**Background**

A restaurant operator runs its own fleet of tray delivery robots and pays for their repairs. It needs a new one: staff load it in the kitchen, it drives to a table, and guests or waiters take the dishes. Waiters stay on the floor instead of walking.

**Goals**
- Three trays, 15 kg each, with at least 0.16 m² of floor and 140 mm of free height over each. Staff can reset tray heights with hand tools.
- A touch screen for a standing adult.
- Travel at 1.2 m/s, and 12 hours on a charge when driving half the time.
- Climb and hold on a 5 degree ramp when loaded, on wet tile too.
- Cross 10 mm door sills loaded, forwards and backwards.
- See obstacles at shin height over at least 210 degrees, and stop when touched.
- Stop and hold when the power fails, yet let one person push it away with a flat battery.
- Trays, sensors and battery come out on site without dismantling what carries the trays.

**Constraints**
- It turns on the spot in a 650 mm aisle.
- It is no taller than 1,550 mm, so that staff see over it, and weighs no more than 75 kg empty.
- Fully loaded, it does not tip on a 10 degree slope in any direction.
- It charges at the operator's existing dock, whose two level contacts lie 124 and 146 mm above the floor.
- Use is indoors, with spilled drinks and daily wiping.
- Volume is 2,000 a year. Factory cost should stay under 4,000 euros, with tooling spread over three years.
- The maker assembles in house and has a general machine shop. Outside firms do casting, forging, plastics, rubber, sheet, tube, profiles, electronics and finishing.

The designer's answer:

**What the floor asks of the drive**

I plan for 65 kg of robot and 45 kg of dishes: 110 kg, or 1,080 N. On a 5 degree ramp that pulls back with 1,080 × sin 5° = 94 N. With 20 N allowed for rolling, a 165 mm tyre needs 114 × 0.0825 = 9.4 N m, or 4.7 N m on each of two wheels. At 1.2 m/s the wheels turn at 139 rpm.

A bought 6.5 inch hub motor gives 6.5 N m rated and 13 N m peak at that speed without gears. A geared motor with its own wheel bearings would add pieces to buy, align and repair. The hub motor brings tyre, bearings, encoder and brake in one exchangeable unit.

**Turning inside 650 mm**

Two driven wheels on one axle steer by their difference in speed. The axle must lie in the middle. Moved only 60 mm off centre, it puts one end of a 558 mm body 339 mm from the turning point, which sweeps 678 mm and jams in the aisle. With the axle central and the corners rounded, the base sweeps about 594 mm, contact strips included.

Four castors carry the load, at 150 mm to each side and 168 mm fore and aft, as far out as they can swivel inside the covers. Each carries about (1,080 − 360) / 4 = 180 N and is rated for 50 kg.

**Keeping both tyres on the tiles**

Driven wheels fixed rigidly among four castors would hang free over a dip. So each motor sits in a trailing arm, 95 mm behind its pivot, that swings 7 degrees each way, or about 11.6 mm at the axle.

A coil spring above the axle would need a tower on the chassis plate, because the arm's back already lies 3 mm below the plate's underside. A torsion bar lies crosswise under the plate and takes no height. Its 6 mm waist gives about 81 N m per radian, or 81 / 0.095² = 9 N/mm at the tyre. Set at 9.5 degrees of twist it carries 13.4 N m. That is 141 N at the axle, and the wheel's own weight brings the tyre to about 180 N. If the loaded robot stands on its two tyres, the arms swing up to 11 degrees, where they meet the plate. The torque is then 29 N m and the waist sees 690 MPa in shear, so the hardened 42CrMo4 must yield above 690 × √3 = 1,195 MPa. Its temper has yet to be specified for that, and its fatigue life worked out. A plain 6 mm hexagon bar ties the arms together against roll.

The pivot is only 43 mm above the floor, because braking lifts the tyre by the brake force times 43/95. At a friction of 0.3, both tyres still brake with about 95 N.

**Stopping, and moving it when dead**

A spring-applied 6 N m brake in each hub holds 2 × 6 / 0.0825 = 145 N, grip permitting. A quarter-turn knob at the rear draws both brakes open by wire and stays there, so a dead robot can be pushed.

In front, a 5 mm steel bar hangs behind the skirt. The contact strip on its edge stands 0.4 mm off the skirt, so a light touch should stop the drives, and the bar takes the push. Two more strips are glued round the outside of the rear skirt at the same height. They end 72 mm from the middle, where the skirt's curve keeps them from reaching further back than the skirt itself, so they stay clear of the dock.

**Three trays between two uprights**

Corner posts would stand in the way of loading. A single mast at the rear would carry each 150 N tray at about 250 mm, or 37.5 N m a tray. Two uprights beside the trays' middles take 75 N each, about 20 mm from their faces: 1.5 N m.

Each upright is a 20 × 100 mm aluminium extrusion. Its 5 mm inner wall has eleven rows of M5 threads, 65 mm apart, so two screws a side reset a tray's height. The trays are 420 × 500 mm PC-ABS mouldings on 2 mm aluminium supports and 2.5 mm steel brackets.

Above the deck, the frame stays aluminium but for the tray brackets and a light neck bracket, to keep weight low. A crossbeam joins the uprights, a 16 mm square bow carries the roof's brow, and a 70 × 30 mm tube holds the head. The 14 inch screen leans back 17 degrees and the head's top is at 1,375 mm.

**Where the cost aim decides**

At 2,000 a year the main covers are injection moulded in ABS, with 3 mm walls. Vacuum-formed covers need cheaper tools, but every one would be trimmed and have its screw seats glued in. Moulded ones come out with their bosses.

Swing arms, pivot blocks and uprights are sawn from extrusions and finished by drilling, milling or broaching. One section serves both arms, so no pair of casting dies has to be paid for. Plates and brackets are laser-cut sheet, which needs no tool of its own. Castors, motors, battery and sensors are bought.

Moulding asks for draft, even walls and edges that lean where the mould halves shut. The base and pillar covers are drawn along or across the robot to get that without slides; only the roof, drawn upward, needs them, for its two light windows.

**Power, sight and cables**

Driving half the time, the robot draws 60 W on average, 17 W of it to roll against 20 N at 70% efficiency. An iron phosphate battery of 30 Ah, 768 Wh, would last only 691 / 60 = 11.5 hours. One of 40 Ah would be about 100 mm longer and run into the floor of the lidar's slot, which lies 26 mm below the battery's top. So I take nickel-based lithium-ion cells, which put 25.2 V and 50 Ah, 1,260 Wh, into the case of the 30 Ah one: 90% of that lasts 1,134 / 60 = 18.9 hours. The battery lies on the chassis plate, where its 6 kg help against tipping.

A lidar hangs in a slot round the nose whose rear wall leaves it 240 degrees. Three depth cameras cover what lies above and below that plane.

Power and the stop button's lead run up inside the left upright and data up the right; each also holds a light's lead. Each motor's leads leave its hollow axle in a loop that follows the arm, and a window in the plate gives them room to rise.

**Keeping drinks out**

The deck has 6 mm kerbs round the uprights, foam under its rim and a gasketed lid. The rear skirt's top edge rises inside the ring above it, so what runs down drips outside. Plug, switch and charging socket at the rear are sealed.

**Building and repairing**

Each side of the suspension is built on the bench, pushed into the bar anchor and screwed under the plate. Motors, castors, bumper, battery cradle and drive boards follow. Then come the front skirt, the upper plate with uprights and boards, the rear ring and deck, the tray brackets, the crossbeam, the rear wall and back panel, the roof, the head and the pillar covers. The preload screws are set with the robot on its wheels.

What needs service goes in last. A tray comes out by four screws under its mat, the lid by six, and then the nose and the sensor drawer by two each. The rear skirt comes off by four screws and one plug. Behind it the battery slides out once its leads are unplugged and its stop is unscrewed.

**Against the brief**

- Trays: met. Three at 15 kg, 0.19 m² of floor, and more than 150 mm free at the tightest edge, under the top corner gussets. Even all 150 N on one bracket, 3 N m, bends it with under 40 MPa, and its steel yields at 235. Heights reset by screws.
- Screen: met, centred about 1,270 mm up.
- Speed: met, 1.2 m/s takes 139 rpm, and 250 W at 6.5 N m allow 367.
- Running time: met by calculation, 18.9 hours with a new battery and 12.6 with a third of its capacity gone.
- Ramp: met dry, 4.7 N m needed against 6.5 rated, and a friction of 0.37, which rubber on dry tile exceeds. On wet tile it is to be tested. At a friction of 0.3, climbing nose first presses the tyres down and gives 125 N of grip against 114 N, but holding with the nose downhill leaves 95 N against 94 N, and backing up would fail, with 95 N against 114 N. So the tyres are ordered with a softer tread, for a friction of 0.45 on wet tile: 2 × 0.45 × 180 / (1 + 0.45 × 43/95) = 135 N. That also covers the 117 N that a robot of 68 kg would need with its dishes. The tread has yet to be proven to that friction, and it will wear faster.
- Sills: missed from rest, in either direction. The leading castors then need some 375 N, more than the motors give even at peak. Crossing them while rolling is to be tested. Larger castors would lift the load and cost tipping angle; may the operator's sills get 120 mm wedges instead, which rise by less than 5 degrees?
- Sight: met, 240 degrees, through a slot 172 to 205 mm above the floor.
- Stop on touch: missed at the side lights, in the middle of the rear and on the upper body, which have no contact strip. At the foot of the nose, along the sides and at the rear corners, where the strips lie, it is to be tested. For the rest, also where hands reach for dishes and screen, the controller is to stop the drives when their motor current shows a push. That isn't worked out yet, and how light a push it notices is to be tested; where it takes too much, contact strips must be added.
- Power failure and pushing: met on a dry floor, 145 N of brake against 94 N, with a hand release that needs no battery; about 20 N then pushes it on the level. On wet tile the hold depends on the new tread.
- Aisle: met, 594 mm swept.
- Height: met, 1,375 mm.
- Mass: met as drawn, at 65 kg by a sum over the pieces. A base 20 mm larger all round would add about 3 kg of steel plate. That makes some 68 kg, which has to be weighed before I call it met.
- Slope: to be tested. I estimate that it tips at 10 to 12 degrees, depending on how the castors point, because the sprung wheels push up between the castors. That leaves no margin, so the castors must move outward in a larger base, for which the aisle has 650 − 594 = 56 mm to spare; how far has to be worked out. The brakes would not hold it at 10 degrees: the slope pulls with 187 N against their 145 N.
- Dock: met in height, strips at 124 and 146 mm. The battery takes 29.4 V at most; the operator has to confirm that the dock gives no more, and that its contacts reach 4 mm into the skirt's recess.
- Service: met for trays, battery, lidar and depth cameras. The other cameras lie behind the front skirt, the ceiling or the head's shell and take longer, but uprights and tray brackets stay.
- Spills and wiping: to be tested, the plastics also with the operator's cleaner.
- Cost: not costed. Pieces, assembly and a 6,000th of the tooling must be priced against the 4,000 euros before release. Moulded covers, shared extrusions, laser-cut sheet and bought drives serve it.

Some weak spots remain. The tray camera sees only the top tray. The battery's cells age sooner than iron phosphate ones and burn more readily when damaged. That hazard stays open until the pack's maker shows, by the propagation test of IEC 62619, that one burning cell doesn't set off the rest. The brake release is a special from a cable maker. The ceiling and the bumper bar have their edges broken by hand.

The model that follows doesn't have the larger base yet. I won't release it before that is drawn in, tipping, wet ramp and stop on touch are tested, and the sills are settled with the operator.

design.py (build123d, millimetres) builds the pieces and their assembly, and ends with product, the parts list, where each made piece names the folder of its shop programs. Its other words: bodies: what moves as one, the first standing still; joins: how the copies of a body hold; joints: a tree, each at 0 in the pose drawn; stops: copies that meet at the end of a range; rolls: how it runs on the floor; springs: their two ends; cables: drawn only; order: each copy with the way it comes from, and how far; show: about six seconds of the product at work; along: threaded on before the wire is fixed; carries: the load of its use; yearly: how many are made in a year; spec: the ratings, loads, sizes and flows of such a product; drives: what moves each axis; tools: tool points with their payload. Part 1 of 5:

FILE: design.py
"""Restaurant tray delivery robot: two sprung hub motors, four castors, three trays and a touch screen."""

import math
from functools import cache
from itertools import accumulate

from build123d import *


# Mouldings and sheet
WALL, THIN_WALL = 3, 2.5
DRAFT = 0.012  # rise over run, 0.7 degrees
SHUT_OFF = 0.06  # 3.4 degrees, for an edge where the halves of a mould shut on each other
FILLET = 1.5  # inside corners of mouldings
SEAM = 0.3
SHEET = 2  # brackets, bent at a radius of one thickness
CLEAR = {3: 3.4, 3.5: 3.9, 4: 4.5, 5: 5.5, 6: 6.6, 8: 9}
COARSE = {3: 3.6, 4: 4.8}  # ISO 273, where a wide moulding meets a drilled plate
GROMMET_D, LARGE_GROMMET_D, TIE_H = 16, 22, 17.5
CLINCH_M5_HOLE, GRIP, LEAD_IN = 6.4, 10, 0.5  # GRIP: how far a screw goes into the pilot hole of a tall boss
PRESS = 0.03  # a dowel's hole is reamed so much under its size

# Base: its plan is a nose arc, two corner arcs and two side arcs in each half
BASE_HALF_W, BASE_HALF_L, NOSE_R, CORNER_R, NOSE_ANGLE = 250, 279, 400, 175, 17
SKIRT_Z, BAND_TOP, SLOT_Z, RING_Z, CREASE_Z, SHOULDER_Z, RING_TOP, DECK_Z = 30, 73, 172, 205, 248, 286, 290.8, 296
FRONT_SKIRT = [(20, 3, 0), (76, 3, 0), (216, 9, 0)]  # height, inset from the plan, set-back of the nose
REAR_SKIRT = [(16, -6.5, 6.5), (219, 0.5, -0.5)]
LAP, LAP_TOP, LAP_DROP = [(192, -0.4, 0.4), (200, 6.4, 0), (219, 6.4, 0)], 211, 8  # the rear skirt's top steps in and rises inside the ring
SKIRT_RELIEF, RIM_RELIEF, RING_FOOT_KNEE_Y = (239.6, 0, -34, 198, 240), (239.8, 0, -36, 286, 330), -30
HEM_X, LAP_LEAD_Y = 253, -30  # where the hem inside the rear skirt's foot starts, and where its lip reaches full height
FRONT_RING = [(200, 3, 16), (CREASE_Z, 1, 0), (SHOULDER_Z, 1, 0), (DECK_Z, 15, 0)]
REAR_RING = [(196, 3, 0), (CREASE_Z, 1, 0), (SHOULDER_Z, 1, 0), (DECK_Z, 15, 0)]
RIM_ROOM = [(RING_TOP - 0.6, 8.5, 0), (DECK_Z, 8.5, 0)]  # inside rings and fascia; it leaves their top edge blunt
RIM_INSET, RIM_LEAN, FASCIA_LEAN = 8, 0.15, 0.05  # the top edge of rings and fascia lies under the deck
DECK_INSET, DECK_UNDER = 7, DECK_Z - WALL
BEAD_H, BEAD_OUT = 4, 2.7  # the ledge over the bumper band
SLOT_BACK, SLOT_END = (180, -114), (237, -78)  # the slot's back wall leaves the lidar 240 degrees
LIDAR_Y, LIDAR_Z = -218, 175
PORT_Y, PORT_Z, PORT_D = -261, 149, 22
PORT_CAMERA_Y, PORT_SCREW_X = -251, 19
LIGHT_FOOT, LIGHT_HEAD = (-84, SKIRT_Z), (-12, 204)  # y, z of the wheel covers' slanted front edge
LIGHT_L, LIGHT_FOOT_W, LIGHT_HEAD_W, LIGHT_INNER_X = 186, 13, 6.5, 244.3
LIGHT_LENS_SPAN, LIGHT_BOARD_AT = (28, 140), 74
FASCIA_Z, FASCIA_END_Y, TONGUE_Z = 261, (-172, -134), 278
SKIRT_GATE_Z = SKIRT_Z + 0.3
FASCIA_GATE = (100, -261, FASCIA_Z - 0.2)  # under a rib inside its lower edge, where the stub of its gate clears the ring
CHANNEL_Z, CHANNEL_DEPTH = (279.5, 285.5), 0.8  # in the fascia, from eye to eye
EYE_AT, EYE_YAW, EYE_W, EYE_H = (127, -246, 277), 22, 76, 19  # windows of the two outer depth cameras
CHIN_AT, CHIN_TILT, CHIN_W, CHIN_H = (0, -268, 240.5), 38, 82, 15  # window of the one that looks down
PANE_T, EYE_RIM_W = 1.5, 1.6
CHIN_OPENING = (70, 11)
DEPTH_CAMERA, DEPTH_CAMERA_BACK, DEPTH_SCREW_X = (68, 17, 14), 18, 22.5
USB_PLUG, USB_NOTCH = (12.4, 6.5, 16), (18, 11)  # the body of a USB Type-C plug, and its way through a camera's tab
DOCK_Y, DOCK_STRIP_Z, DOCK_STUD_X, STUD_D, STUD_L = -271, (124, 146), 30, 4, 16
STUD_SLEEVE_D, STUD_SLEEVE_HOLE, WASHER_T, LUG_T, LUG_L = 7, 7.2, 0.8, 0.8, 14
SWITCH_Z, SWITCH_D = 174, 19  # the power switch; brake release and charging socket take the same hole
NICHE, NICHE_R, NICHE_X, NICHE_Z, NICHE_FLAT = (44, 30), 10, 36, 264, 8.7  # two in the rear ring take the brake release and the charging socket
RELEASE_L, RELEASE_TURN, INLET_L = 44, 90, 30
LEAD_CLIPS, LEAD_CLIP_H = [(-26, 146), *((y, 184) for y in (-6, 50, 105, 160, 210, 246)), (266, 172)], 2.6  # y, z on the rear skirt's wall
SKIRT_PLUG, SKIRT_PLUG_Y, SKIRT_PLUG_Z, SKIRT_PLUG_SCREW_X = (28, 11, 26), -254, sum(DOCK_STRIP_Z) / 2, 18.5
DOCK_PLATE, DOCK_PLATE_R = (106, 42, SHEET), 6
LID, LID_R, LID_Y, LID_OPENING, LID_OPENING_R = (242, 294, 3), 30, 81, (200, 274), 20  # under the lowest tray
LID_SCREWS, LID_COUNTERSINK = [(x, LID_Y + y) for y in (-121, 0, 121) for x in (-114, 114)], 6.8
INSERT_D, INSERT_DEPTH = 4, 7  # holes for the M3 inserts under the lid
GASKET_W, DECK_GASKET_W, FOAM_T, FOAM_GAP = 6, 4, 3, 2  # foam is squeezed by a third
KERB_W, KERB_H, WELL_D, RADIO_HOLE_Y, RADIO_HOLE_D = 1.5, 6, 14, 257, 6.5
MAGNET_D, MAGNET_T, FRONT_MAGNET_Y, REAR_MAGNET_Y, RING_MAGNET_Y = 10, 5, -135, -10, 25  # they hold the covers' sides on the plates' edges

# Chassis
CHASSIS_T, CHASSIS_Z, CHASSIS_INSET, UPPER_T, UPPER_Z, UPPER_INSET = 6, 100, 12.4, 5, 235, 9.6
CHASSIS_TOP, UPPER_TOP = CHASSIS_Z + CHASSIS_T, UPPER_Z + UPPER_T
GUARD_X = (235, 245.4)  # the finger of the chassis plate between each tyre and its cover
TYRE_D, TYRE_W, TRACK, AXLE_D, AXLE_FLAT = 165, 45, 420, 17, 6
AXLE_Z = TYRE_D / 2
PIVOT_Y, PIVOT_Z, SWING = -95, 43, 7  # the pivot is low, so that braking takes little load off the tyre
ARM_X, ARM_W, BLOCK_W, BUSH_FLANGE = 118, 65, 54, 1
BLOCK_X = ARM_X - BUSH_FLANGE - BLOCK_W - 0.1
TYRE_WINDOW, ARM_WINDOW, LEAD_WINDOW = (TRACK / 2 - TYRE_W / 2 - 4, -95, 92, 6), (ARM_X - 1, -48, 43, 3), (75, -18, 8, 6)  # in the chassis plate: inner x, front y, rear y, corner radius
SLEEVE_D, SLEEVE_BORE, SLEEVE_SEAT, SLEEVE_L, CLIP_GROOVE_D, CLIP_T = 16, 10, 43, 104, 12, 1.3
BUSH_D, BUSH_L = 18, 12
BAR_AF, BAR_L, BAR_HEAD_L, BAR_TAPER_L, BAR_WAIST_D, BAR_HOLE, BAR_CHAMFER, SOCKET_PLAY, WIND_UP = 8, 179, 26, 5, 6, 9.5, 1.2, 0.1, 12
ROLL_BAR_AF, ROLL_BAR_HOLE, ROLL_BAR_AT, ROLL_BAR_SEAT, ROLL_BAR_WAY = 6, 7.2, (58, 10), 18, 8
STOP_PIN_AT, STOP_PIN_D, BUFFER, BUFFER_R = (34, 3), 10, (18, 18, 5), 2
CAP_T, CAP_SCREW_X, CAP_SCREW_Y, SADDLE_D = 6, (16, 49), 15, AXLE_D + 0.1
BLOCK_SCREW_X, BLOCK_SCREW_Y, BLOCK_EAR_T, BLOCK_PIN_D, BLOCK_PIN_HOLE = (12, 42), (-25, 60), 6, 5, 5.1
ANCHOR_W, ANCHOR_L, ANCHOR_H, ANCHOR_SCREW_Y, LEVER_T, LEVER_REACH, PRELOAD_SCREW_L = 25, 40, 65, 13, 15, 38, 60
CASTOR_X, CASTOR_Y, CASTOR_D, CASTOR_TRAIL, CASTOR_PITCH, CASTOR_PLATE_T = 150, 168, 65, 20, 46, 3  # as far out as they swivel inside the skirts
POST_D, POSTS = 20, [(x, y) for y in (-66, 100) for x in (-170, 170)]
BATTERY, BATTERY_Y, BATTERY_PLAY, STRAP_W, PAD, PAD_R, PAD_Z = (150, 290, 88), 39, 1.5, 52, (130, 20, FOAM_T), 4, 122
BATTERY_REACH, CRADLE_W, CRADLE_TOP, BATTERY_STOP_SCREWS = BATTERY[1] / 2 + FOAM_GAP, 140, 134, [(-22, 199), (22, 199)]
BATTERY_TOP, STRAP_SCREWS = CHASSIS_TOP + SHEET + BATTERY[2], [(x, BATTERY_Y + y) for y in (-18, 18) for x in (-93, 93)]
BATTERY_SOCKET_X, BATTERY_DATA_X, BATTERY_SOCKET_Z, BATTERY_SOCKET_L = 42, 60, 170, 12
MOTOR_CABLE_AT, MOTOR_TIE_AT, PORT_CABLE_AT, SIDE_WINDOW_X, REAR_WINDOW_Y, FRONT_WINDOW_Y = (92, 110), (50, 75), (128, -95), 182, 180, -152
BULKHEAD_Y, BULKHEAD_TOP, BULKHEAD_SCREW_Y = -246, 161, -230
SKIRT_SCREWS = [(x, z) for z in (118, 148) for x in (-98, 98)]
BULKHEAD_FOOT_X, LINER_SCREW_X = 55, 95
BUMPER_T, BUMPER_W, BUMPER_END_Y, BUMPER_CASTOR_R, BUMPER_SPACER, BUMPER_CABLE_AT = 5, 25, -100, 37, (16, 30), (45, -200)
BUMPER_TOP, BUMPER_SCREWS = CHASSIS_Z - BUMPER_SPACER[1], [(hand * x, y) for hand in (-1, 1) for x, y in ((24, -234), (92, -228), (208, -114))]
CONTACT_STRIP, CONTACT_END_Y = (6, 10), -112  # deep, high
REAR_STRIP_Z, REAR_STRIP_X, REAR_STRIP_END_Y, REAR_STRIP_LEAD_X = BUMPER_TOP - BUMPER_T / 2, 72, 58, 80  # on the rear skirt, drawn nose forward
SKIRT_BRACKET_T, SKIRT_BRACKET_W, SKIRT_BRACKET_SCREWS = 3, 30, [(-8, 228), (8, 228)]
NOSE_TABS = [(-172, -208), (-55, -250), (55, -250), (172, -208)]  # x, y of the faces that ring and fascia sit on
NOSE_T, NOSE_TAB_W, NOSE_ARM_W, NOSE_WING_Y, NOSE_SCREWS = 4, 24, 32, -168, [(-88, -38), (88, -38)]
NOSE_GUIDES, SENSOR_GUIDES, GUIDE_D, GUIDE_PLAY, GUIDE_THREAD_L = [(-128, -186), (128, -186)], [(-102, -186), (102, -186)], 7, 0.1, 4.5
GUIDE_SHOULDER = 1.1  # its length over the thickness of the sheet that slides under the head
RING_SCREW_Z, FASCIA_SCREW_Z, FRONT_SCREW_L, SENSOR_SCREWS = 254, (276, 283, 283, 276), 19, [(-62, -44), (62, -44)]
SENSOR_TAIL_X, SENSOR_TAIL_Y, SENSOR_WING_Y, SENSOR_FLANGE_H = 80, -34, -164, 14
HUB, HUB_Y, HUB_SCREW_X = (96, 40, 14), -88, 16
LIDAR_SCREWS = [(x, LIDAR_Y + y) for y in (-10, 14) for x in (-16, 16)]
REAR_RING_SCREWS, RING_BRACKET_SCREWS = [(x, z) for z in (254, 276) for x in (-98, 98)], [(-70, -217), (70, -217)]
DECK_SCREWS = [(-150, -30), (150, -30), (-140, 175), (140, 175)]

# Boards: length, width and the places of their middles
BOARD_T, SPACER_L, BOARD_EDGE = 1.6, 8, 4
POWER_BOARD, POWER_BOARD_AT = (160, 90), (0, 90)
CONTROL_BOARD, CONTROL_BOARD_AT = (110, 70), (0, 6)
DRIVE_BOARD, DRIVE_BOARD_AT = (100, 76), [(-130, 168), (130, 168)]
LIGHT_BOARD, LIGHT_PAD_X = (80, 5, 1), 36
POWER_PLUGS = {"dock": (-50, 38.5), "battery": (-26, 39), "left drive": (4, 38.5), "right drive": (26, 38.5), "switch": (48, 37), "inlet": (-65, 36),
               "right safety": (74, 21), "left safety": (74, 7), "head": (-46, -37), "stop": (-24, -38), "release": (-11, -38), "control": (20, -38)}
CONTROL_PLUGS = {"hub": (-22, -29), "lidar": (-6, -29), "power": (20, -20), "bumper": (38, -29),
                 "left side light": (-50, -8), "left shoulder": (-50, 8), "right side light": (50, -8), "right shoulder": (50, 8),
                 "left drive": (-38, 29), "radio": (-19, 29), "battery": (0, 29), "head": (19, 29), "right drive": (38, 29)}
DRIVE_PLUGS = {"motor": (3, -25), "supply": (-30, -24), "bus": (30, 32), "safety": (-24, 34), "encoder": (30, -31)}
MOTOR_PLUG_PEGS = [(DRIVE_PLUGS["motor"][0] + x, DRIVE_PLUGS["motor"][1] - 3) for x in (-8, 8)]  # Molex Mega-Fit

# Pillars
PILLAR_X, STRIP_T = 212, 2
UPRIGHT_X, UPRIGHT_Y, UPRIGHT_T, UPRIGHT_W, UPRIGHT_TOP = PILLAR_X + STRIP_T, 20, 20, 100, 1072
UPRIGHT_PORTS = (-43, -17, 17, 43)
# height at y = 0, slope to the rear, front y, rear y, width of the flat land, x of the crown
LOWER_COVER = [(296.5, 0, -40, 130, 27, 250), (325, -0.04, -52, 130, 17, 255.5), (365, -0.11, -59, 130, 11, 258.5),
               (435, -0.24, -60, 130, 10, 261), (518.7, -0.385, -60, 130, 10, 262.5)]
UPPER_COVER = [(519.2, -0.385, -60, 130, 10, 262.5), (620, -0.25, -60, 113, 10, 262), (750, -0.08, -60, 105, 10, 260),
               (900, 0.08, -60, 105, 10, 257), (1020, 0.2, -60, 112, 10, 252.5), (1075, 0.25, -60, 124, 10, 248),
               (1104, 0.27, -60, 132, 9, 241), (1118, 0.27, -59, 136, 7, 231), (1124, 0.27, -56, 136, 4, 221)]
CROWN_Y = 25
COVER_SCREW_L, LONG_COVER_SCREW_L = 22, 32
LOWER_COVER_SCREWS = [(-42, 385), (-42, 465), (-42, 516)], [(112, 316), (112, 450)]  # y, z: front row, rear row
UPPER_COVER_SCREWS = [(-42, 567), (-42, 711), (-42, 828), (-42, 1000)], [(82, 510), (82, 646), (82, 828), (82, 1000)]
LONG_COVER_SCREWS = UPPER_COVER_SCREWS[1][:2]
WALL_SCREW, PANEL_SCREWS = (112, 384), [(90, 580), (90, 930)]  # they hold rear wall and back panel until the covers clamp them

# Trays
TRAY_W, TRAY_L, TRAY_R, TRAY_H, TRAY_RAIL_H, TRAY_RAIL_Y, TRAY_FLOOR_Z = 420, 500, 140, 16, 25, 128, 10
TRAY_Z = (340, 600, 860)
TRAY_HOLE_Y, TRAY_HOLE_PITCH, TRAY_HOLE_COUNT, TRAY_HOLE_DROP = (UPRIGHT_Y - 30, UPRIGHT_Y + 30), 65, 11, 16
TRAY_SCREWS = [(x, y) for y in (-112, 112) for x in (-75, 75)]
TRAY_FIXINGS, FIXING_PLAY, FIXING_WELL = [(x, y) for x in (-194, 194) for y in (-100, 100)], 3, (14, 11)  # under the mat
PAN_W, PAN_L, PAN_LIP, PAN_WINDOW = 410, 252, 14, 150
LEDGE_X, LEDGE_T, LEDGE_REAR_Y, LEDGE_WEB, LEDGE_EAR = 180, 2.5, 118, 15, 26
MAT_T = 1.5

# Back of the cabin
CABIN_Y, CABIN_R, PANEL_FRONT_Y, WALL_FRONT_Y = 262, 144, 73, 100
WALL_TOP, WALL_SLOPE = 430, 0.29  # at the back; it rises toward the pillars
WALL_RELIEF = (215.7, WALL_FRONT_Y, 126, 270, DECK_Z + 3)
HATCH_W, HATCH_Y, HAND_HOLD = 162, 252, (138, 37)
HATCH_SCREWS = [(hand * x, z) for x, z in ((64, 417), (70, 409), (70, 373)) for hand in (-1, 1)]
HATCH_RIB, HATCH_RIB_X, HATCH_RIB_Z = (11, 96, 0.8), (-45, 0, 45), 357
RADIO_Z = 370

# Roof and neck
ROOF_Z, ROOF_TOP, ROOF_SLOPE = 1053, 1122, 0.27  # underside; top at y = 0 and its rise to the rear
ROOF_KNEE_Y, CEILING_ANGLE = 75, 25  # the underside rises behind the pillars
BROW, CHEEK = (105, -199), (199, -92)
SCOOP_Z, SCOOP_X, SCOOP_Y = 1103, 188, 62
SHOULDER_LENS = [(24, 1059.5), (112, 1060), (117, 1080), (111, 1080), (106, 1073), (24, 1062.5)]  # along the cheek, height
SHOULDER_RECESS, RECESS_DEPTH = [(17, 1057.5), (114, 1057.5), (121, 1084), (17, 1063)], 0.8
MICROPHONE_AT = (186, 92)
STOP_Y, STOP_Z, STOP_X, STOP_D, SKY_CAMERA_X, LAND_H, SEAT_FALL = 150, 1152, 26, 22, -30, 1, 0.02
SEAT_UNDER = STOP_Z - LAND_H - WALL
BEAM_T, BEAM_LEG, BEAM_TIE_X, ROOF_RIB_X, ROOF_RIB_H = 4, 20, 176, 85, 25
BEAM_TOP = UPRIGHT_TOP + BEAM_T
BOW, BOW_R, BOW_X, BOW_END_Y, BOW_KNEE_Y, BOW_FRONT_Y, BOW_ANGLE = 16, 80, 193, 58, -54, -160, 42  # the square bar under the brow
BOW_SCREWS, BROW_RIB_X = [(hand * BOW_X, UPRIGHT_Y + y) for hand in (-1, 1) for y in (-22, 26)], range(-60, 61, 30)
ROOF_SCREWS = [(x, UPRIGHT_Y + y) for y in (-34, 14) for x in (-140, 140)]
CEILING_SCREWS = [(-90, -135), (90, -135), (-165, -55), (165, -55)]
ROOF_SCREW_L, CEILING_SCREW_L, NECK_SCREW_L = 25, (22, 22, 38, 38), 19
GUSSET_L, GUSSET_SCREW_Z, TRAY_SENSOR_Y, ROOF_CABLE_Z = 90, 1006, -110, 1091
TRAY_SENSOR, TRAY_SENSOR_SCREW_X = (96, 20, 4), 54
NECK_FRONT_Y, NECK_TOP, NECK_BACK_Y = -76, 1145, 62
COLLAR, COLLAR_Y = [(88, 1096), (104, 1128, 4), (98, 1147, 4)], 38  # x, z of the neck's wider rear part
NECK_OPENING, NECK_KERB_T, NECK_KERB_H, DAM_W, DAM_TOP = (152, 107, 5, 0, 10), 1.6, 7, 198, 1147.5
NECK_GATE_POCKET = (6, 6, 2, 0, NECK_FRONT_Y + 3.5)  # in the roof, under the stub of the neck cover's gate
NECK_BRACKET_Y, NECK_SCREWS, NECK_FOOT_SCREWS, SPEAKER_X = -38, [(-67, 1120), (67, 1120)], [(-50, -8), (50, -8)], 31
STEM_W, STEM_T, STEM_WALL, STEM_Y, STEM_TOP = 70, 30, 2, 47, 1173
STEM_BOLT_X, STEM_BOLT_Y = (-24.5, 24.5), (STEM_Y - 8, STEM_Y + 8)
STEM_BOLTS = [(x, y) for y in STEM_BOLT_Y for x in STEM_BOLT_X]
STEM_PLAY, STEM_PIN_D, SPIGOT_L = 0.2, 4, 10
STEM_PINS = [(k * ((STEM_W - STEM_PIN_D) / 2 - STEM_WALL - STEM_PLAY), STEM_Y + k * ((STEM_T - STEM_PIN_D) / 2 - STEM_WALL - STEM_PLAY)) for k in (-1, 1)]

# Head, in its own frame: z out of the screen
HEAD_W, HEAD_H, HEAD_R, HEAD_TILT, HEAD_Y, HEIGHT = 338, 224, 26, 17, 41, 1375
HEAD_Z = HEIGHT - HEAD_H / 2 * math.cos(math.radians(HEAD_TILT))
SCREEN_W, SCREEN_H, SCREEN_DROP, GLASS_GAP, BEZEL_DEPTH = 310, 174.5, 2.5, 1.1, 12  # 14 inch, 16:9
HEAD_LENSES = [(-67, 100, 9), (-46, 100, 4)]  # x, y, diameter
HEAD_CAMERA_AT, HEAD_MICROPHONE_X = (-57, 100), (62, 128)
HEAD_PLATE_Z, HEAD_PLATE_T, BEZEL_SCREWS = -12, 4, [(x, y) for y in (-101, 101) for x in (-146, 146)]
HEAD_PLATE_BACK = HEAD_PLATE_Z - HEAD_PLATE_T
HEAD_FOOT_W, HEAD_FOOT_SCREW_Y, HEAD_FOOT_THREAD = 16, (-73, -61), 10
TONGUE_DEPTH = 23  # of the bezel, ahead of the stem
SHELL_SCREWS = [(x, y) for y in (-60, 60) for x in (-135, 135)]
COMPUTER, COMPUTER_Y = (146, 102), 22  # 3.5 inch board computer

HEAD = Plane((0, HEAD_Y, HEAD_Z), (1, 0, 0), Vector(0, -1, 0).rotate(Axis.X, -HEAD_TILT))
EYE = Plane(EYE_AT, Vector(1, 0, 0).rotate(Axis.Z, EYE_YAW), Vector(0, -1, 0).rotate(Axis.Z, EYE_YAW))
CHIN = Plane(CHIN_AT, (1, 0, 0), Vector(0, 0, -1).rotate(Axis.X, -CHIN_TILT))
CHEEK_WAY = (Vector(CHEEK) - Vector(BROW)).normalized()
FACET = Plane((*BROW, ROOF_Z), CHEEK_WAY, CHEEK_WAY.cross(Vector(0, 0, 1)).rotate(Axis((0, 0, 0), CHEEK_WAY), -math.degrees(math.atan(DRAFT))))
UP, DOWN, FRONT, REAR, RIGHT, LEFT = (0, 0, 1), (0, 0, -1), (0, -1, 0), (0, 1, 0), (1, 0, 0), (-1, 0, 0)


# ---------------------------------------------------------------- outlines and features

def level(z, slope=0):
    """Lays an outline (x, y) at a height; it may rise to the rear."""
    return lambda p: Vector(p.X, p.Y, z + slope * p.Y)


def facing(y, slope=0):
    """Stands an outline (x, z) across the robot; it may be swept back to the right."""
    return lambda p: Vector(p.X, y + slope * p.X, p.Y)


def side(x):
    """Stands an outline (y, z) along the robot."""
    return lambda p: Vector(x, p.X, p.Y)


def both(half):
    """An outline from its right half."""
    return half + [(-p[0], *p[1:]) for p in reversed(half)]


def oblong(w, h, r=0, x=0, y=0):
    return both([(w / 2, -h / 2, r), (w / 2, h / 2, r)]) if not (x or y) else [(u + x, v + y, r) for u, v, _ in oblong(w, h, r)]


def corners(points):
    """Each corner (u, v) or (u, v, radius) as its place, its radius and the ways to its two neighbours."""
    places = [Vector(p[0], p[1]) for p in points]
    for k, (p, here) in enumerate(zip(points, places)):
        yield here, p[2] if len(p) > 2 else 0, (places[k - 1] - here).normalized(), (places[(k + 1) % len(places)] - here).normalized()


def outline(points, on=level(0)):
    """A closed wire with rounded corners."""
    turns = []
    for here, r, back, ahead in corners(points):
        half = math.radians(back.get_angle(ahead)) / 2
        reach, bulge = r / math.tan(half), r / math.sin(half) - r
        turns.append([on(p) for p in ([here + back * reach, here + (back + ahead).normalized() * bulge, here + ahead * reach] if r else [here])])
    edges = []
    for turn, following in zip(turns, turns[1:] + turns[:1]):
        if len(turn) == 3:
            edges.append(Edge.make_three_point_arc(*turn))
        if (following[0] - turn[-1]).length > 1e-6:
            edges.append(Edge.make_line(turn[-1], following[0]))
    return Wire(edges)


def grown(points, by):
    """The outline moved outward; radii follow."""
    sense = math.copysign(1, sum(a[0] * b[1] - b[0] * a[1] for a, b in zip(points, points[1:] + points[:1])))
    out = []
    for here, r, back, ahead in corners(points):
        before, after = Vector(-back.Y, back.X) * sense, Vector(ahead.Y, -ahead.X) * sense
        p = here + (before + after) * (by / (1 + before.dot(after)))
        out.append((p.X, p.Y, max(r + by * math.copysign(1, ahead.cross(back).Z * sense), 0.5) if r else 0))
    return out


def ruled(*wires):
    return Solid.make_loft(list(wires), ruled=True)


def prism(points, on, way):
    return Solid.extrude(Face(outline(points, on)), way)


def drafted(points, start, end, lay=level, slope=DRAFT):
    """The outline at start, narrowing toward end by its draft (widening, if the slope is negative)."""
    return ruled(outline(points, lay(start)), outline(grown(points, -slope * abs(end - start)), lay(end)))


def eased(body, where, radius=FILLET):
    """The body with those creases rounded whose middles pass a test."""
    normals = {}
    for face in body.faces():
        for edge in face.edges():
            normals.setdefault(edge, []).append(face.normal_at(edge @ 0.5))
    return body.solid().fillet(radius, [edge for edge, pair in normals.items() if where(edge @ 0.5) and pair[0].get_angle(pair[-1]) > 25])


def at_height(*heights):
    return lambda p: any(abs(p.Z - z) < 0.01 for z in heights)


def relief(half_width, y, end_y, low, high):
    """Where a wall's edge runs along the pull, this takes a sliver off its inner corner toward the open end at y, so that the mould shuts there with a lean."""
    return drafted(oblong(2 * half_width, high - low, 0, 0, (low + high) / 2), y, end_y, facing, SHUT_OFF)


def across(profile):
    """A side profile (y, z) through the whole width."""
    return prism(profile, side(-300), (600, 0, 0))


def pin(at, way, d, length, slope=0):
    """A round that starts at a point and widens by its slope."""
    plane = Plane(at, z_dir=way)
    return Solid.make_cone(d / 2, d / 2 + slope * length, length, plane) if slope else Solid.make_cylinder(d / 2, length, plane)


def lead_in(at, way, d):
    """The chamfer at the mouth of a bore."""
    return pin(at, way, d + 2 * LEAD_IN, LEAD_IN + 0.5, -1)


def boss(at, way, length, screw, sunk=0):
    """A cored boss for a thread-forming screw, from its seat toward the wall; in a tall one the pilot hole is sunk."""
    pilot = pin(Vector(at) + Vector(way) * sunk, way, 0.8 * screw, length - sunk, -0.01)
    if sunk:
        return pin(at, way, screw + 4.7, length, DRAFT) - [pin(at, way, screw + 1.8, sunk, -0.01), pilot]
    return pin(at, way, 2 * screw - 0.3, length, DRAFT) - pilot


def rib(a, b, tip_z, root_z, t=1.5):
    """A drafted rib between two places in plan."""
    a, b = Vector(a), Vector(b)
    half = (b - a).normalized().rotate(Axis.Z, 90) * (t / 2)
    return drafted([(p.X, p.Y) for p in (a - half, b - half, b + half, a + half)], tip_z, root_z, slope=-DRAFT)


def bent(line, t=SHEET, r=0):
    """The section of a bent sheet or bar from its middle line; inside radii are one thickness, unless given."""
    places = [Vector(p) for p in line]
    ways = [(b - a).normalized() for a, b in zip(places, places[1:])]
    flanks = []
    for hand in (1, -1):
        flank = []
        for here, before, after in zip(places, ways[:1] + ways, ways + ways[-1:]):
            p = here + (before + after).rotate(Axis.Z, 90) * (hand * t / 2 / (1 + before.dot(after)))
            turn = before.cross(after).Z * hand
            flank.append((p.X, p.Y, 0 if abs(turn) < 1e-6 else (r or t) + (0 if turn > 0 else t)))
        flanks.append(flank)
    return flanks[0] + flanks[1][::-1]


def folded(line, width, at=(0, 0, 0), yaw=0, t=SHEET):
    """A strip of bent sheet with that middle line (y, z), centred on a point and turned about z."""
    return prism(bent(line, t), side(-width / 2), (width, 0, 0)).moved(Pos(at) * Rot(0, 0, yaw))


def board_holes(size, at=(0, 0)):
    return [(at[0] + i * (size[0] / 2 - BOARD_EDGE), at[1] + k * (size[1] / 2 - BOARD_EDGE)) for k in (-1, 1) for i in (-1, 1)]


def mirrored(shape):
    return shape.mirror(Plane.YZ)


def plan(inset, z, setback=0, whole=False):
    """The front half of the base's plan, with draft at its open end; or the whole plan."""
    reach = NOSE_R - CORNER_R
    corner = Vector(reach * math.sin(math.radians(NOSE_ANGLE)), NOSE_R - BASE_HALF_L - reach * math.cos(math.radians(NOSE_ANGLE)))
    swell = BASE_HALF_W - CORNER_R - corner.X
    span = (swell**2 + corner.Y**2) / (2 * swell)
    blend, end = math.degrees(math.asin(corner.Y / span)), 0 if whole else -math.degrees(DRAFT)
    arcs = [(Vector(0, NOSE_R - BASE_HALF_L), NOSE_R, -90 - NOSE_ANGLE, NOSE_ANGLE - 90), (corner, CORNER_R, NOSE_ANGLE - 90, blend),
            (Vector(BASE_HALF_W - CORNER_R - span, 0), span + CORNER_R, blend, end)]
    runs = [[c + Vector(r - inset, 0).rotate(Axis.Z, a) + Vector(0, setback, z) for a in (a0, (a0 + a1) / 2, a1)] for c, r, a0, a1 in arcs]
    last = runs[-1][-1]
    if not whole:
        runs.append([last, Vector(last.X + DRAFT * (100 - last.Y), 100, z)])
    runs = [[Vector(-p.X, p.Y, z) for p in reversed(run)] for run in runs[:0:-1]] + runs
    runs += [[Vector(-p.X, -p.Y, z) for p in run] for run in runs] if whole else [[runs[-1][-1], runs[0][0]]]
    return Wire([Edge.make_three_point_arc(*run) if len(run) == 3 else Edge.make_line(*run) for run in runs])


def hull(levels, wall=0):
    """Half of a base cover as a solid, or the room that lies one wall inside it."""
    return ruled(*(plan(inset + wall, z - (0.24 * wall if z >= SHOULDER_Z else 0), setback) for z, inset, setback in levels))


def ring_room(levels, wall):
    """The room in a ring or in the fascia, with a fillet under its shoulder."""
    return eased(hull(levels[:-1] + RIM_ROOM, wall), lambda p: p.Y < 99 and FASCIA_Z < p.Z < SHOULDER_Z)


def over_rim(lean):
    """All that lies over the top edge of a ring or the fascia. The edge is level for the deck's gasket, and takes its draft by leaning across its width."""
    (low, _), (high, _) = edges = sorted((RING_TOP + lean * (inset - RIM_INSET - DECK_GASKET_W / 2), inset) for inset in (-5, 25))
    cone = hull([(z, inset, 0) for z, inset in edges])
    above = lambda z: across([(-300, z), (110, z), (110, 320), (-300, 320)])
    return above(low) - cone if lean > 0 else above(high) + cone


def ramp(z, y, slope=DRAFT):
    """The height at y of an edge that is z at the axle and has draft along the robot."""
    return z + slope * y


# ---------------------------------------------------------------- base covers; rear ones are drawn nose forward

def light_edge(z):
    """y of the wheel covers' slanted front edge."""
    return LIGHT_FOOT[0] + (z - LIGHT_FOOT[1]) * (LIGHT_HEAD[0] - LIGHT_FOOT[0]) / (LIGHT_HEAD[1] - LIGHT_FOOT[1])


@cache
def front_skirt_body(wall=0):
    floor = both([(38, 127, 12), (58, 190, 2)])
    mouth = both([(47, 120, 16), (128, 197, 2)])
    recess = ruled(outline(grown(floor, 0.8 * wall), facing(PORT_Y + wall)), outline(grown(mouth, 0.8 * wall), facing(-278 + wall)))
    body = hull(FRONT_SKIRT, wall) - recess
    return eased(body, lambda p: abs(p.X) < 130 and PORT_Z - 40 < p.Z < SLOT_Z + 10 and p.Y < PORT_Y + 2.5) if wall == WALL else body


def make_front_skirt():
    low, high = SKIRT_Z, RING_Z - 0.5
    with BuildPart() as skirt:
        add(front_skirt_body())
        sunk = FRONT_SKIRT[0][1] + 1.5  # the ledge runs out toward the band's ends
        bead = hull([(BAND_TOP - 2, sunk, -1.5 - BEAD_OUT), (BAND_TOP + 1.2, sunk, -1.5 - BEAD_OUT), (BAND_TOP + 1.2 + BEAD_H, sunk, 0)])
        add(bead & across([(-290, BAND_TOP + 0.4 + SEAM), (-140, BAND_TOP - 1.5 + SEAM), (-140, 90), (-290, 90)]))
        add([front_skirt_body(WALL), relief(*SKIRT_RELIEF)], mode=Mode.SUBTRACT)
        gate_tab = drafted(oblong(8, 8, 0, 0, SKIRT_GATE_Z + 4), 7 - BASE_HALF_L, -BASE_HALF_L, facing)  # behind the bumper band
        add(across([(-290, low + 3), (light_edge(low + 0.5) - SEAM, low + 0.5), (light_edge(high) - SEAM, high), (SLOT_END[1] + 6, high - 0.8),
                    (SLOT_END[1], SLOT_Z + 2.5), (-290, SLOT_Z)]) + gate_tab, mode=Mode.INTERSECT)
        inside = front_skirt_body(WALL / 2)
        add([boss((x, BULKHEAD_Y, z), FRONT, 22, 3.5) & inside for x, z in SKIRT_SCREWS])
        add([boss((x, PORT_CAMERA_Y, PORT_Z), FRONT, 9, 2.9) for x in (-PORT_SCREW_X, PORT_SCREW_X)])
        add(pin((0, PORT_Y + WALL, PORT_Z), FRONT, PORT_D, WALL, DRAFT), mode=Mode.SUBTRACT)
    return skirt.part


def make_port_insert():
    with BuildPart() as insert:
        with BuildSketch(Plane.XZ.offset(-PORT_Y)):
            make_face(outline(both([(35.5, 130, 10), (49, 170, 3)])).edges())
            with Locations((0, PORT_Z)):
                Circle(PORT_D / 2, mode=Mode.SUBTRACT)
        extrude(amount=SHEET)
    return insert.part


BAND = [(SKIRT_Z - 5, 0, 0), (BAND_TOP + 5, 0, 0)]


def make_bumper_band():
    with BuildPart() as band:
        add(hull(BAND))
        add(hull(BAND, FRONT_SKIRT[0][1] - 0.15), mode=Mode.SUBTRACT)
        add(across([(-290, SKIRT_Z), (-124, SKIRT_Z + 2), (-132, 50, 8), (-178, BAND_TOP - 1, 8), (-290, BAND_TOP + 0.4)]), mode=Mode.INTERSECT)
    return band.part


@cache
def rear_skirt_body(wall=0):
    panel = oblong(112, 78, 10, 0, 149)
    recess = ruled(outline(grown(panel, 0.8 * wall), facing(DOCK_Y + wall)), outline(grown(panel, 8 + 0.8 * wall), facing(-281 + wall)))
    body = eased(hull(REAR_SKIRT[:1] + LAP, wall), at_height(LAP[0 if wall else 1][0]), 2 * FILLET)
    return eased(body - recess, lambda p: abs(p.X) < 75 and p.Y < DOCK_Y + 2.5 and 95 < p.Z < 199) if wall else body - eased(recess, lambda p: p.Y > DOCK_Y - 1)


def dock_holes():
    return [(x, z) for z in DOCK_STRIP_Z for x in (-DOCK_STUD_X, DOCK_STUD_X)]


def skirt_wells(wall=0):
    """Sunk seats for the rear skirt's screws, which go in from outside."""
    return [pin((x, BULKHEAD_Y - wall, z), FRONT, WELL_D - 2 * wall, 32, 0.02) for x, z in SKIRT_SCREWS]


def rear_skirt_edge():
    """Its front edge from the foot up; the lip ends behind the front ring."""
    top = ramp(LAP_TOP, LAP_LEAD_Y)
    return [(-light_edge(z), z) for z in (SKIRT_Z, RING_Z - 1.2)] + [(-2, RING_Z - SEAM), (-3, top + SHUT_OFF * (LAP_LEAD_Y + 3)), (LAP_LEAD_Y, top)]


def over_skirt_foot(lift):
    """All that lies so far over the rear skirt's lower edge."""
    return across([(y, ramp(SKIRT_Z + lift, y + LIGHT_FOOT[0], -DRAFT)) for y in (-290, 110)] + [(110, 240), (-290, 240)])


def beside_hems(out=0):
    """All that lies outside the edges of the two hems. They close in toward the rear, so that the mould shuts on them with a lean."""
    edge = [(HEM_X + out + SHUT_OFF * (y + LIGHT_FOOT[0]), y) for y in (-150, 110)]
    right = prism([*edge, (290, 110), (290, -150)], level(0), (0, 0, SKIRT_Z + 20))
    return [right, mirrored(right)]


def make_rear_skirt():
    """Wraps the rear and covers both drive wheels. What runs down the ring drips on its sloping ledge, outside its lip.
    A flat recess takes the charging strips and the power switch."""
    with BuildPart() as skirt:
        add(rear_skirt_body())
        at_wells = lambda p: p.Y < BULKHEAD_Y - WALL and any(math.hypot(p.X - x, p.Z - z) < WELL_D for x, z in SKIRT_SCREWS)
        add(eased(rear_skirt_body(WALL) - skirt_wells(), at_wells), mode=Mode.SUBTRACT)
        inside = rear_skirt_body(WALL / 2)
        over_hem = eased(hull(REAR_SKIRT[:1] + LAP[:1], WALL) & over_skirt_foot(THIN_WALL), lambda p: p.Y < 99 and p.Z < SKIRT_Z + 10)
        add([(hem & inside) - over_hem for hem in beside_hems()])
        add(across([(-290, SKIRT_Z + 4.5), *rear_skirt_edge(), (-290, ramp(LAP_TOP, -290))]), mode=Mode.INTERSECT)
        add([*skirt_wells(THIN_WALL), *(pin((x, BULKHEAD_Y, z), FRONT, CLEAR[4], THIN_WALL) for x, z in SKIRT_SCREWS)], mode=Mode.SUBTRACT)
        add([boss((x, SKIRT_PLUG_Y, SKIRT_PLUG_Z), FRONT, 18, 2.9) & inside for x in (-SKIRT_PLUG_SCREW_X, SKIRT_PLUG_SCREW_X)])
        add([pin((x, DOCK_Y + WALL, z), FRONT, STUD_SLEEVE_HOLE, WALL, DRAFT) for x, z in dock_holes()], mode=Mode.SUBTRACT)
        add(pin((0, DOCK_Y + WALL, SWITCH_Z), FRONT, SWITCH_D + 0.2, WALL, DRAFT), mode=Mode.SUBTRACT)
        add([pin((x, 13 - BASE_HALF_L, REAR_STRIP_Z), FRONT, 3, 8, DRAFT) for x in (-REAR_STRIP_LEAD_X, REAR_STRIP_LEAD_X)], mode=Mode.SUBTRACT)  # the contact strips' leads
    return skirt.part


def light_width(along):
    return LIGHT_FOOT_W + (LIGHT_HEAD_W - LIGHT_FOOT_W) * along / LIGHT_L


def light_strip(start, end, radius=1):
    return both([(light_width(start) / 2, start, radius), (light_width(end) / 2, end, radius)])


def light_pads(radius=1):
    return [light_strip(0.3, LIGHT_LENS_SPAN[0] - SEAM, radius), light_strip(LIGHT_LENS_SPAN[1] + SEAM, LIGHT_L - 0.3, radius)]


def make_light_housing():
    """Closes the step between the skirts; the lens lies between its two raised ends."""
    with BuildPart() as housing:
        add(drafted(light_strip(0, LIGHT_L), 0, 2))
        add([drafted(grown(pad, -0.1), 1, 8) for pad in light_pads()])
        add([eased(drafted(grown(pad, -1.7), 0, 6.4), at_height(6.4), 0.8) for pad in light_pads(2.6)], mode=Mode.SUBTRACT)
        add(pin((0, LIGHT_BOARD_AT + LIGHT_PAD_X, 0), UP, 3.5, 2), mode=Mode.SUBTRACT)  # cable
    return housing.part


def side_lens_body(wall=0):
    return drafted(grown(light_strip(*LIGHT_LENS_SPAN, 1.6 + wall / 2), -wall), -wall, 6 - wall)


def make_side_lens():
    with BuildPart() as lens:
        add(side_lens_body())
        chamfer(lens.edges().group_by(Axis.Z)[-1], 0.6)
        add(eased(side_lens_body(1.2), lambda p: p.Z > 0, 0.6), mode=Mode.SUBTRACT)
    return lens.part


def slot_plan(grow=0):
    """All that lies ahead of the slot's back wall."""
    corner, end = Vector(SLOT_BACK), Vector(SLOT_END)
    far = corner + (end - corner) * 2
    return grown(both([(far.X, -300), (far.X, far.Y), (*SLOT_BACK, 40)]), grow)


def make_slot_liner():
    """The floor of the lidar's slot and the wall behind it."""
    low, edge = SLOT_Z - THIN_WALL, 10.4
    with BuildPart() as liner:
        add(drafted(slot_plan(THIN_WALL + 0.4), low, RING_Z))
        add(eased(drafted(slot_plan(), SLOT_Z, RING_Z + 1, slope=-DRAFT), at_height(SLOT_Z), THIN_WALL / 2), mode=Mode.SUBTRACT)
        add(ruled(plan(edge, low), plan(edge + 1.7, RING_Z + 1)), mode=Mode.INTERSECT)
        add(drafted(both([(128, -276), (55, PORT_Y + WALL + SEAM)]), low - 1, SLOT_Z + 1, slope=-DRAFT), mode=Mode.SUBTRACT)
        add(drafted(oblong(300, 20, 0, 0, PORT_Y - 10), low, SLOT_Z + 1, slope=-DRAFT), mode=Mode.SUBTRACT)
        add([boss((x, BULKHEAD_SCREW_Y, BULKHEAD_TOP), UP, low - BULKHEAD_TOP + 1, 3.5) for x in (-LINER_SCREW_X, LINER_SCREW_X)])
    return liner.part


@cache
def front_ring_body(wall=0):
    """With the notch for the camera that looks down, and a floor over the lidar's slot."""
    slant = CHIN.y_dir
    top, foot = CHIN.origin + slant * 30, CHIN.origin - slant * 10.5
    notch = grown([(top.Y, top.Z), (foot.Y, foot.Z, 2), (foot.Y - 16, foot.Z - 30), (top.Y, foot.Z - 30)], wall)
    ends = drafted(oblong(2 * (45 + wall), 80, 0, 0, CREASE_Z - 10), -255 + wall, -300, facing, -0.25)
    over_floor = across([(-300, ramp(RING_Z + wall, -300, -DRAFT)), (30, ramp(RING_Z + wall, 30, -DRAFT)), (30, 310), (-300, 310)])
    body = ((ring_room if wall else hull)(FRONT_RING, wall) & over_floor) - (across(notch) & ends)
    return eased(body, lambda p: p.Y < 29 and p.Z < (FASCIA_Z if abs(p.X) < 1 else RING_Z + 7)) if wall else body


def ring_floor_opening(grow=0):
    """Behind the slot the floor is open but for a flange, and a U lets the lidar through."""
    edge = both([(23, LIDAR_Y - 26, 22), (31, SLOT_BACK[1] + 5, 3), (SLOT_BACK[0], SLOT_BACK[1] + 5, 30), (232, SLOT_END[1] + 4, 6), (238, 30)])
    return prism(grown(edge, grow), level(RING_Z - 5), (0, 0, 17))


def fascia_space(grow=0):
    """What the fascia takes of the ring: the front above a line, less the white tongue in the middle."""
    low, high = FASCIA_END_Y
    band = across(grown([(-300, FASCIA_Z - 0.5), (low, FASCIA_Z + 1, 4), (high + 12, RING_TOP + 10), (-300, RING_TOP + 10)], grow))
    return band - drafted(grown(both([(100, FASCIA_Z - 8), (71, TONGUE_Z, 6)]), -grow), -290, -240, facing, -DRAFT)


def eye_opening():
    """Behind the right-hand window, drawn along the robot so that the mould forms it."""
    x, y, z = EYE_AT
    return drafted(oblong((EYE_W - 10) * EYE.x_dir.X, EYE_H - 5, (EYE_H - 7) / 2, x, z), y - 22, y + 22, facing)


def eye_rim():
    """Round the right-hand window, flush with it."""
    x, y, z = EYE_AT
    slope, rise = math.tan(math.radians(EYE_YAW)), PANE_T / EYE.x_dir.X
    bore = oblong(EYE_W * EYE.x_dir.X + 1.4, EYE_H + 2 * SEAM, 8.5, x + SEAM, z)
    lay = lambda depth: facing(y - slope * x + depth, slope)
    return drafted(grown(bore, EYE_RIM_W), -rise, 0.5, lay, -0.1) - drafted(bore, 0.5, -rise, lay, -DRAFT)


def chin_opening():
    """Square through the wall, along the camera's axis."""
    return prism(oblong(*CHIN_OPENING), level(0.5), (0, 0, -WALL - 1)).moved(CHIN.location)


def make_front_ring():
    with BuildPart() as ring:
        add(front_ring_body())
        add([front_ring_body(WALL), ring_floor_opening()], mode=Mode.SUBTRACT)
        add(across([(-300, 190), (-SEAM / 2, 190), (-SEAM / 2, DECK_Z), (-300, DECK_Z)]), mode=Mode.INTERSECT)
        add([fascia_space(SEAM), over_rim(RIM_LEAN), relief(*RIM_RELIEF)], mode=Mode.SUBTRACT)
        add(chin_opening(), mode=Mode.SUBTRACT)
        inside = front_ring_body(WALL / 2)
        add([boss((x, y, RING_SCREW_Z), FRONT, 28, 3.5, FRONT_SCREW_L - NOSE_T - GRIP) & inside for x, y in NOSE_TABS])
    return ring.part


def eye_pocket(wall=0):
    """The scoop round the right-hand depth camera's window."""
    x, y, z = EYE_AT
    slope = math.tan(math.radians(EYE_YAW))
    floor = [(x - 38, z - 10.5, 8), (x + 38, z - 10.5, 8), (x + 40, z + 10.5, 4), (x - 40, z + 10.5, 4)]
    mouth = [(x - 42, z - 14, 9), (x + 58, z - 14, 9), (x + 74, z + 14, 4), (x - 66, z + 14, 4)]
    back = y - slope * x + wall * math.hypot(1, slope)
    return ruled(outline(grown(floor, 0.85 * wall), facing(back, slope)), outline(grown(mouth, 0.85 * wall), facing(back - 17, slope)))


def fascia_channel(wall=0):
    (low, high), face = CHANNEL_Z, FRONT_RING[1][1] + wall
    floor = hull([(low - 1, face - CHANNEL_DEPTH, 0), (low + 1, face + CHANNEL_DEPTH, 0), (high - 1, face + CHANNEL_DEPTH, 0), (high + 1, face - CHANNEL_DEPTH, 0)])
    return prism(oblong(2 * (EYE_AT[0] - 27), 60, 0, 0, -BASE_HALF_L), level(low - 0.5), (0, 0, high - low + 0.8)) - floor


def eye_pockets(wall=0):
    return [eye_pocket(wall), mirrored(eye_pocket(wall))]


@cache
def fascia_body(wall=0, pocket_wall=0):
    return hull(FRONT_RING, wall) - eye_pockets(pocket_wall)

def make_fascia():
    with BuildPart() as fascia:
        add(fascia_body())
        add([ring_room(FRONT_RING, THIN_WALL) - eye_pockets(THIN_WALL), fascia_channel()], mode=Mode.SUBTRACT)
        add(fascia_space(), mode=Mode.INTERSECT)
        add(over_rim(-FASCIA_LEAN), mode=Mode.SUBTRACT)
        add([eye_rim(), mirrored(eye_rim())])
        add([eye_opening(), mirrored(eye_opening())], mode=Mode.SUBTRACT)
        inside, (gate_x, gate_y, gate_z) = fascia_body(THIN_WALL / 2, THIN_WALL / 2), FASCIA_GATE
        add(drafted(oblong(3.2, 8, 0, gate_x, gate_z), gate_y - 2.5, gate_y + 2, facing) & inside & across(oblong(20, 8, 0, gate_y, gate_z + 4)))
        add([boss((x, y, z), FRONT, 28, 2.9, FRONT_SCREW_L - NOSE_T - GRIP) & inside for (x, y), z in zip(NOSE_TABS, FASCIA_SCREW_Z)])
    return fascia.part


def window(w, h):
    with BuildPart() as pane:
        with BuildSketch():
            SlotOverall(w, h)
        extrude(amount=PANE_T)
    return pane.part


def make_eye_window():
    return window(EYE_W, EYE_H)


def make_chin_window():
    return window(CHIN_W, CHIN_H)


def niches(wall=0):
    """The two hollows, or with a wall their outside; their sills fall outward."""
    return [drafted(grown(oblong(*NICHE, NICHE_R, x, NICHE_Z), 0.9 * wall), BULKHEAD_Y - WALL + wall, -BASE_HALF_L - 2, facing, -0.04) for x in (-NICHE_X, NICHE_X)]


def rear_ring_foot():
    """The lower edge from the nose to the seam; its last stretch leans more."""
    knee = ramp(RING_Z, RING_FOOT_KNEE_Y)
    return [(-300, ramp(RING_Z, -300)), (RING_FOOT_KNEE_Y, knee), (-SEAM / 2, ramp(knee, -RING_FOOT_KNEE_Y, SHUT_OFF))]


def make_rear_ring():
    with BuildPart() as ring:
        add(hull(REAR_RING) - [eased(niche_, lambda p: p.Y > BULKHEAD_Y - WALL - 1) for niche_ in niches()])
        add(eased(ring_room(REAR_RING, WALL) - niches(WALL), lambda p: abs(p.X) < 2 * NICHE_X and p.Y < BULKHEAD_Y - 9 and UPPER_Z < p.Z < SHOULDER_Z - 1), mode=Mode.SUBTRACT)
        add([pin((x, BULKHEAD_Y, NICHE_Z), FRONT, SWITCH_D + 0.2, WALL, DRAFT) for x in (-NICHE_X, NICHE_X)], mode=Mode.SUBTRACT)
        add(across([*rear_ring_foot(), (-SEAM / 2, DECK_Z), (-300, DECK_Z)]), mode=Mode.INTERSECT)
        add([over_rim(RIM_LEAN), relief(*RIM_RELIEF)], mode=Mode.SUBTRACT)
        inside = hull(REAR_RING, WALL / 2)
        add([boss((x, BULKHEAD_Y, z), FRONT, 24, 3.5) & inside for x, z in REAR_RING_SCREWS])
    return ring.part


def well(x, y, top, bottom, d, wall=0):
    """A sunk seat for a screw: its outside, or with a wall the hollow in it."""
    way = math.copysign(1, top - bottom)
    return pin((x, y, bottom + way * wall), (0, 0, way), d - 2 * wall, abs(top - bottom) - wall, 0.02)


def lid_plan(grow=0):
    return grown(oblong(*LID[:2], LID_R, 0, LID_Y), grow)


def lid_opening(grow=0):
    return grown(oblong(*LID_OPENING, LID_OPENING_R, 0, LID_Y), grow)


LID_Z, DECK_RIB_Z = DECK_Z - LID[2], DECK_UNDER - 5
LEDGE_Z = LID_Z - FOAM_GAP


def upright_windows(grow=0):
    return [grown(oblong(UPRIGHT_T + 1, UPRIGHT_W + 1, 2, hand * (UPRIGHT_X + UPRIGHT_T / 2), UPRIGHT_Y), grow) for hand in (-1, 1)]


def make_deck():
    """It overhangs the covers, and a kerb stands round each upright. Its opening reaches the fuses, two boards, their plugs and the screws of the sensor and nose brackets."""
    under = DECK_UNDER
    with BuildPart() as deck:
        add(ruled(plan(DECK_INSET, under, whole=True), plan(DECK_INSET + 0.1, DECK_Z - 1.5, whole=True), plan(DECK_INSET + 1.5, DECK_Z, whole=True)))
        lip = ruled(plan(29.1, under - 5, whole=True), plan(29, under + 1, whole=True))  # ribs
        add(lip - ruled(plan(30.7, under - 5, whole=True), plan(30.8, under + 1, whole=True)))
        ribs = [rib((x, -280), (x, 280), under - 5, under + 1) for x in (-185, -110, -35, 35, 110, 185)]
        ribs += [rib((-260, y), (260, y), under - 5, under + 1) for y in (-195, -130, -65, 10, 85, 150, 210)]
        inside = ruled(plan(30, under - 6, whole=True), plan(30, under + 2, whole=True))
        add([r & inside for r in ribs])
        add(drafted(lid_plan(2.4), DECK_RIB_Z, under + 1, slope=-DRAFT))
        add([drafted(lid_plan(0.5), LEDGE_Z, DECK_Z, slope=-DRAFT), prism(lid_opening(), level(DECK_RIB_Z), (0, 0, 5))], mode=Mode.SUBTRACT)
        add([pin((x, y, z), way, 8.4, length, DRAFT) for x, y in LID_SCREWS for z, way, length in ((LID_Z, DOWN, 3), (LID_Z - 10, UP, 6))])
        add([pin((x, y, LID_Z), DOWN, INSERT_D, INSERT_DEPTH) for x, y in LID_SCREWS], mode=Mode.SUBTRACT)
        add([well(x, y, under + 1, UPPER_TOP, WELL_D) for x, y in DECK_SCREWS])
        add([well(x, y, DECK_Z, UPPER_TOP, WELL_D, THIN_WALL) for x, y in DECK_SCREWS], mode=Mode.SUBTRACT)
        add([pin((x, y, UPPER_TOP), UP, COARSE[4], THIN_WALL) for x, y in DECK_SCREWS], mode=Mode.SUBTRACT)
        add([pin((x, -150, UPPER_TOP), UP, 12, under - UPPER_TOP + 1, DRAFT) - pin((x, -150, UPPER_TOP), UP, 9.6, under - UPPER_TOP + 1, -0.01) for x in (-140, 140)])
        add([drafted(kerb, DECK_Z + KERB_H, DECK_Z - 1, slope=-DRAFT) for kerb in upright_windows(KERB_W)])
        add([drafted(opening, DECK_Z + KERB_H, under - 7, slope=-DRAFT) for opening in upright_windows()], mode=Mode.SUBTRACT)
        add(pin((0, RADIO_HOLE_Y, DECK_Z), DOWN, RADIO_HOLE_D, WALL, DRAFT), mode=Mode.SUBTRACT)
    return deck.part


def make_lid():
    """Flush with the deck; its screws lie outside the gasket."""
    with BuildPart() as lid:
        with BuildSketch(Plane.XY.offset(LID_Z)):
            make_face(outline(lid_plan()).edges())
        extrude(amount=LID[2])
        with Locations([(x, y, DECK_Z) for x, y in LID_SCREWS]):
            CounterSinkHole(CLEAR[3] / 2, LID_COUNTERSINK / 2, counter_sink_angle=90)
    return lid.part


# ---------------------------------------------------------------- pillars, trays and the back of the cabin

def even(rows, count):
    """Rows at even steps along the crown, on curves that never overshoot the given ones."""
    steps = [math.hypot(b[0] - a[0], 4 * (b[5] - a[5])) for a, b in zip(rows, rows[1:])]
    rates = [[(v - u) / h for u, v in zip(a, b)] for a, b, h in zip(rows, rows[1:], steps)]
    slopes = [rates[0], *([2 * p * q / (p + q) if p * q > 0 else 0 for p, q in zip(a, b)] for a, b in zip(rates, rates[1:])), rates[-1]]
    starts, out = [0, *accumulate(steps)], []
    for i in range(count):
        s = starts[-1] * i / (count - 1)
        k = max(k for k in range(len(steps)) if starts[k] <= s)
        t, h = (s - starts[k]) / steps[k], steps[k]
        out.append([(1 + 2 * t) * (1 - t) ** 2 * a + t * (1 - t) ** 2 * h * p + t * t * (3 - 2 * t) * b + t * t * (t - 1) * h * q
                    for a, b, p, q in zip(rows[k], rows[k + 1], slopes[k], slopes[k + 1])])
    return out


def cover_section(z, slope, front, rear, land, crown, inner, lean):
    """A flat land at each edge and a crowned face between them."""
    at = lambda x, y: Vector(x, y, z + slope * y + lean * (x - PILLAR_X))
    shoulder, edges = PILLAR_X + land, []
    for y, way in ((front, 1), (rear, -1)):
        start = y + way * 0.03 * land
        edges.append(Edge.make_line(at(inner, y - way * 0.03 * (PILLAR_X - inner)), at(shoulder, start)))
        edges.append(Edge.make_bezier(at(shoulder, start), at(shoulder + 0.62 * (crown - shoulder), start + 0.13 * (CROWN_Y - start)),
                                      at(crown, start + 0.42 * (CROWN_Y - start)), at(crown, CROWN_Y)))
    return Wire(edges + [Edge.make_line(edges[0] @ 0, edges[2] @ 0)])


@cache
def cover_body(upper, wall=0):
    """A pillar cover as a solid, or the room in it; the room runs out at the open ends."""
    rows = UPPER_COVER if upper else LOWER_COVER
    if wall:
        room = []
        for k, (z, slope, front, rear, land, crown) in enumerate(rows):
            a, b = rows[max(k - 1, 0)], rows[min(k + 1, len(rows) - 1)]
            way = Vector(b[0] - a[0], b[5] - a[5]).normalized()
            room.append([z + wall * way.Y, slope, front + wall, rear - wall, land - 0.45 * wall, crown - wall * way.X])
        room[0][0] -= 2
        room[-1][0] = rows[-1][0] + (-wall if upper else 2)
        rows = room
    rows = even(rows, 26 if upper else 9)
    leans = [DRAFT * (1 - 2 * k / (len(rows) - 1)) for k in range(len(rows))]
    return Solid.make_loft([cover_section(*row, PILLAR_X - wall, lean) for row, lean in zip(rows, leans)])


def ceiling_z(y):
    return ROOF_Z + max(y - ROOF_KNEE_Y, 0) * math.tan(math.radians(CEILING_ANGLE))


def panel_relief(upper):
    """The cover's rear edge stands off by the thickness of the back panel, which it clamps."""
    top = [(160, ceiling_z(160)), (ROOF_KNEE_Y, ROOF_Z)] if upper else [(160, 560), (ROOF_KNEE_Y, 560)]
    return drafted([(ROOF_KNEE_Y, 280), (160, 280)] + top, UPRIGHT_X + WALL + (0 if upper else 0.6), PILLAR_X - 10, side, -SHUT_OFF)


def pillar_cover(upper):
    front_row, rear_row = UPPER_COVER_SCREWS if upper else LOWER_COVER_SCREWS
    seats = [(UPRIGHT_X, y, z) for y, z in front_row] + [(UPRIGHT_X + WALL + (0 if upper else 0.1), y, z) for y, z in rear_row]
    with BuildPart() as cover:
        add(cover_body(upper))
        add([cover_body(upper, WALL), panel_relief(upper)], mode=Mode.SUBTRACT)
        for x, y, z in seats:
            tip = PILLAR_X + (LONG_COVER_SCREW_L if (y, z) in LONG_COVER_SCREWS else COVER_SCREW_L)
            add(boss((x, y, z), RIGHT, 45, 3.5, tip - GRIP - x) & cover_body(upper, WALL / 2))
    return cover.part


@cache
def make_right_upper_cover():
    return pillar_cover(True)


@cache
def make_right_lower_cover():
    return pillar_cover(False)


def make_left_upper_cover():
    return mirror(make_right_upper_cover(), Plane.YZ)


def make_left_lower_cover():
    return mirror(make_right_lower_cover(), Plane.YZ)


def tray_holes():
    return [(y, TRAY_Z[0] - TRAY_HOLE_DROP + k * TRAY_HOLE_PITCH) for k in range(TRAY_HOLE_COUNT) for y in TRAY_HOLE_Y]


def gusset_holes():
    return [(y, GUSSET_SCREW_Z) for y in TRAY_HOLE_Y]
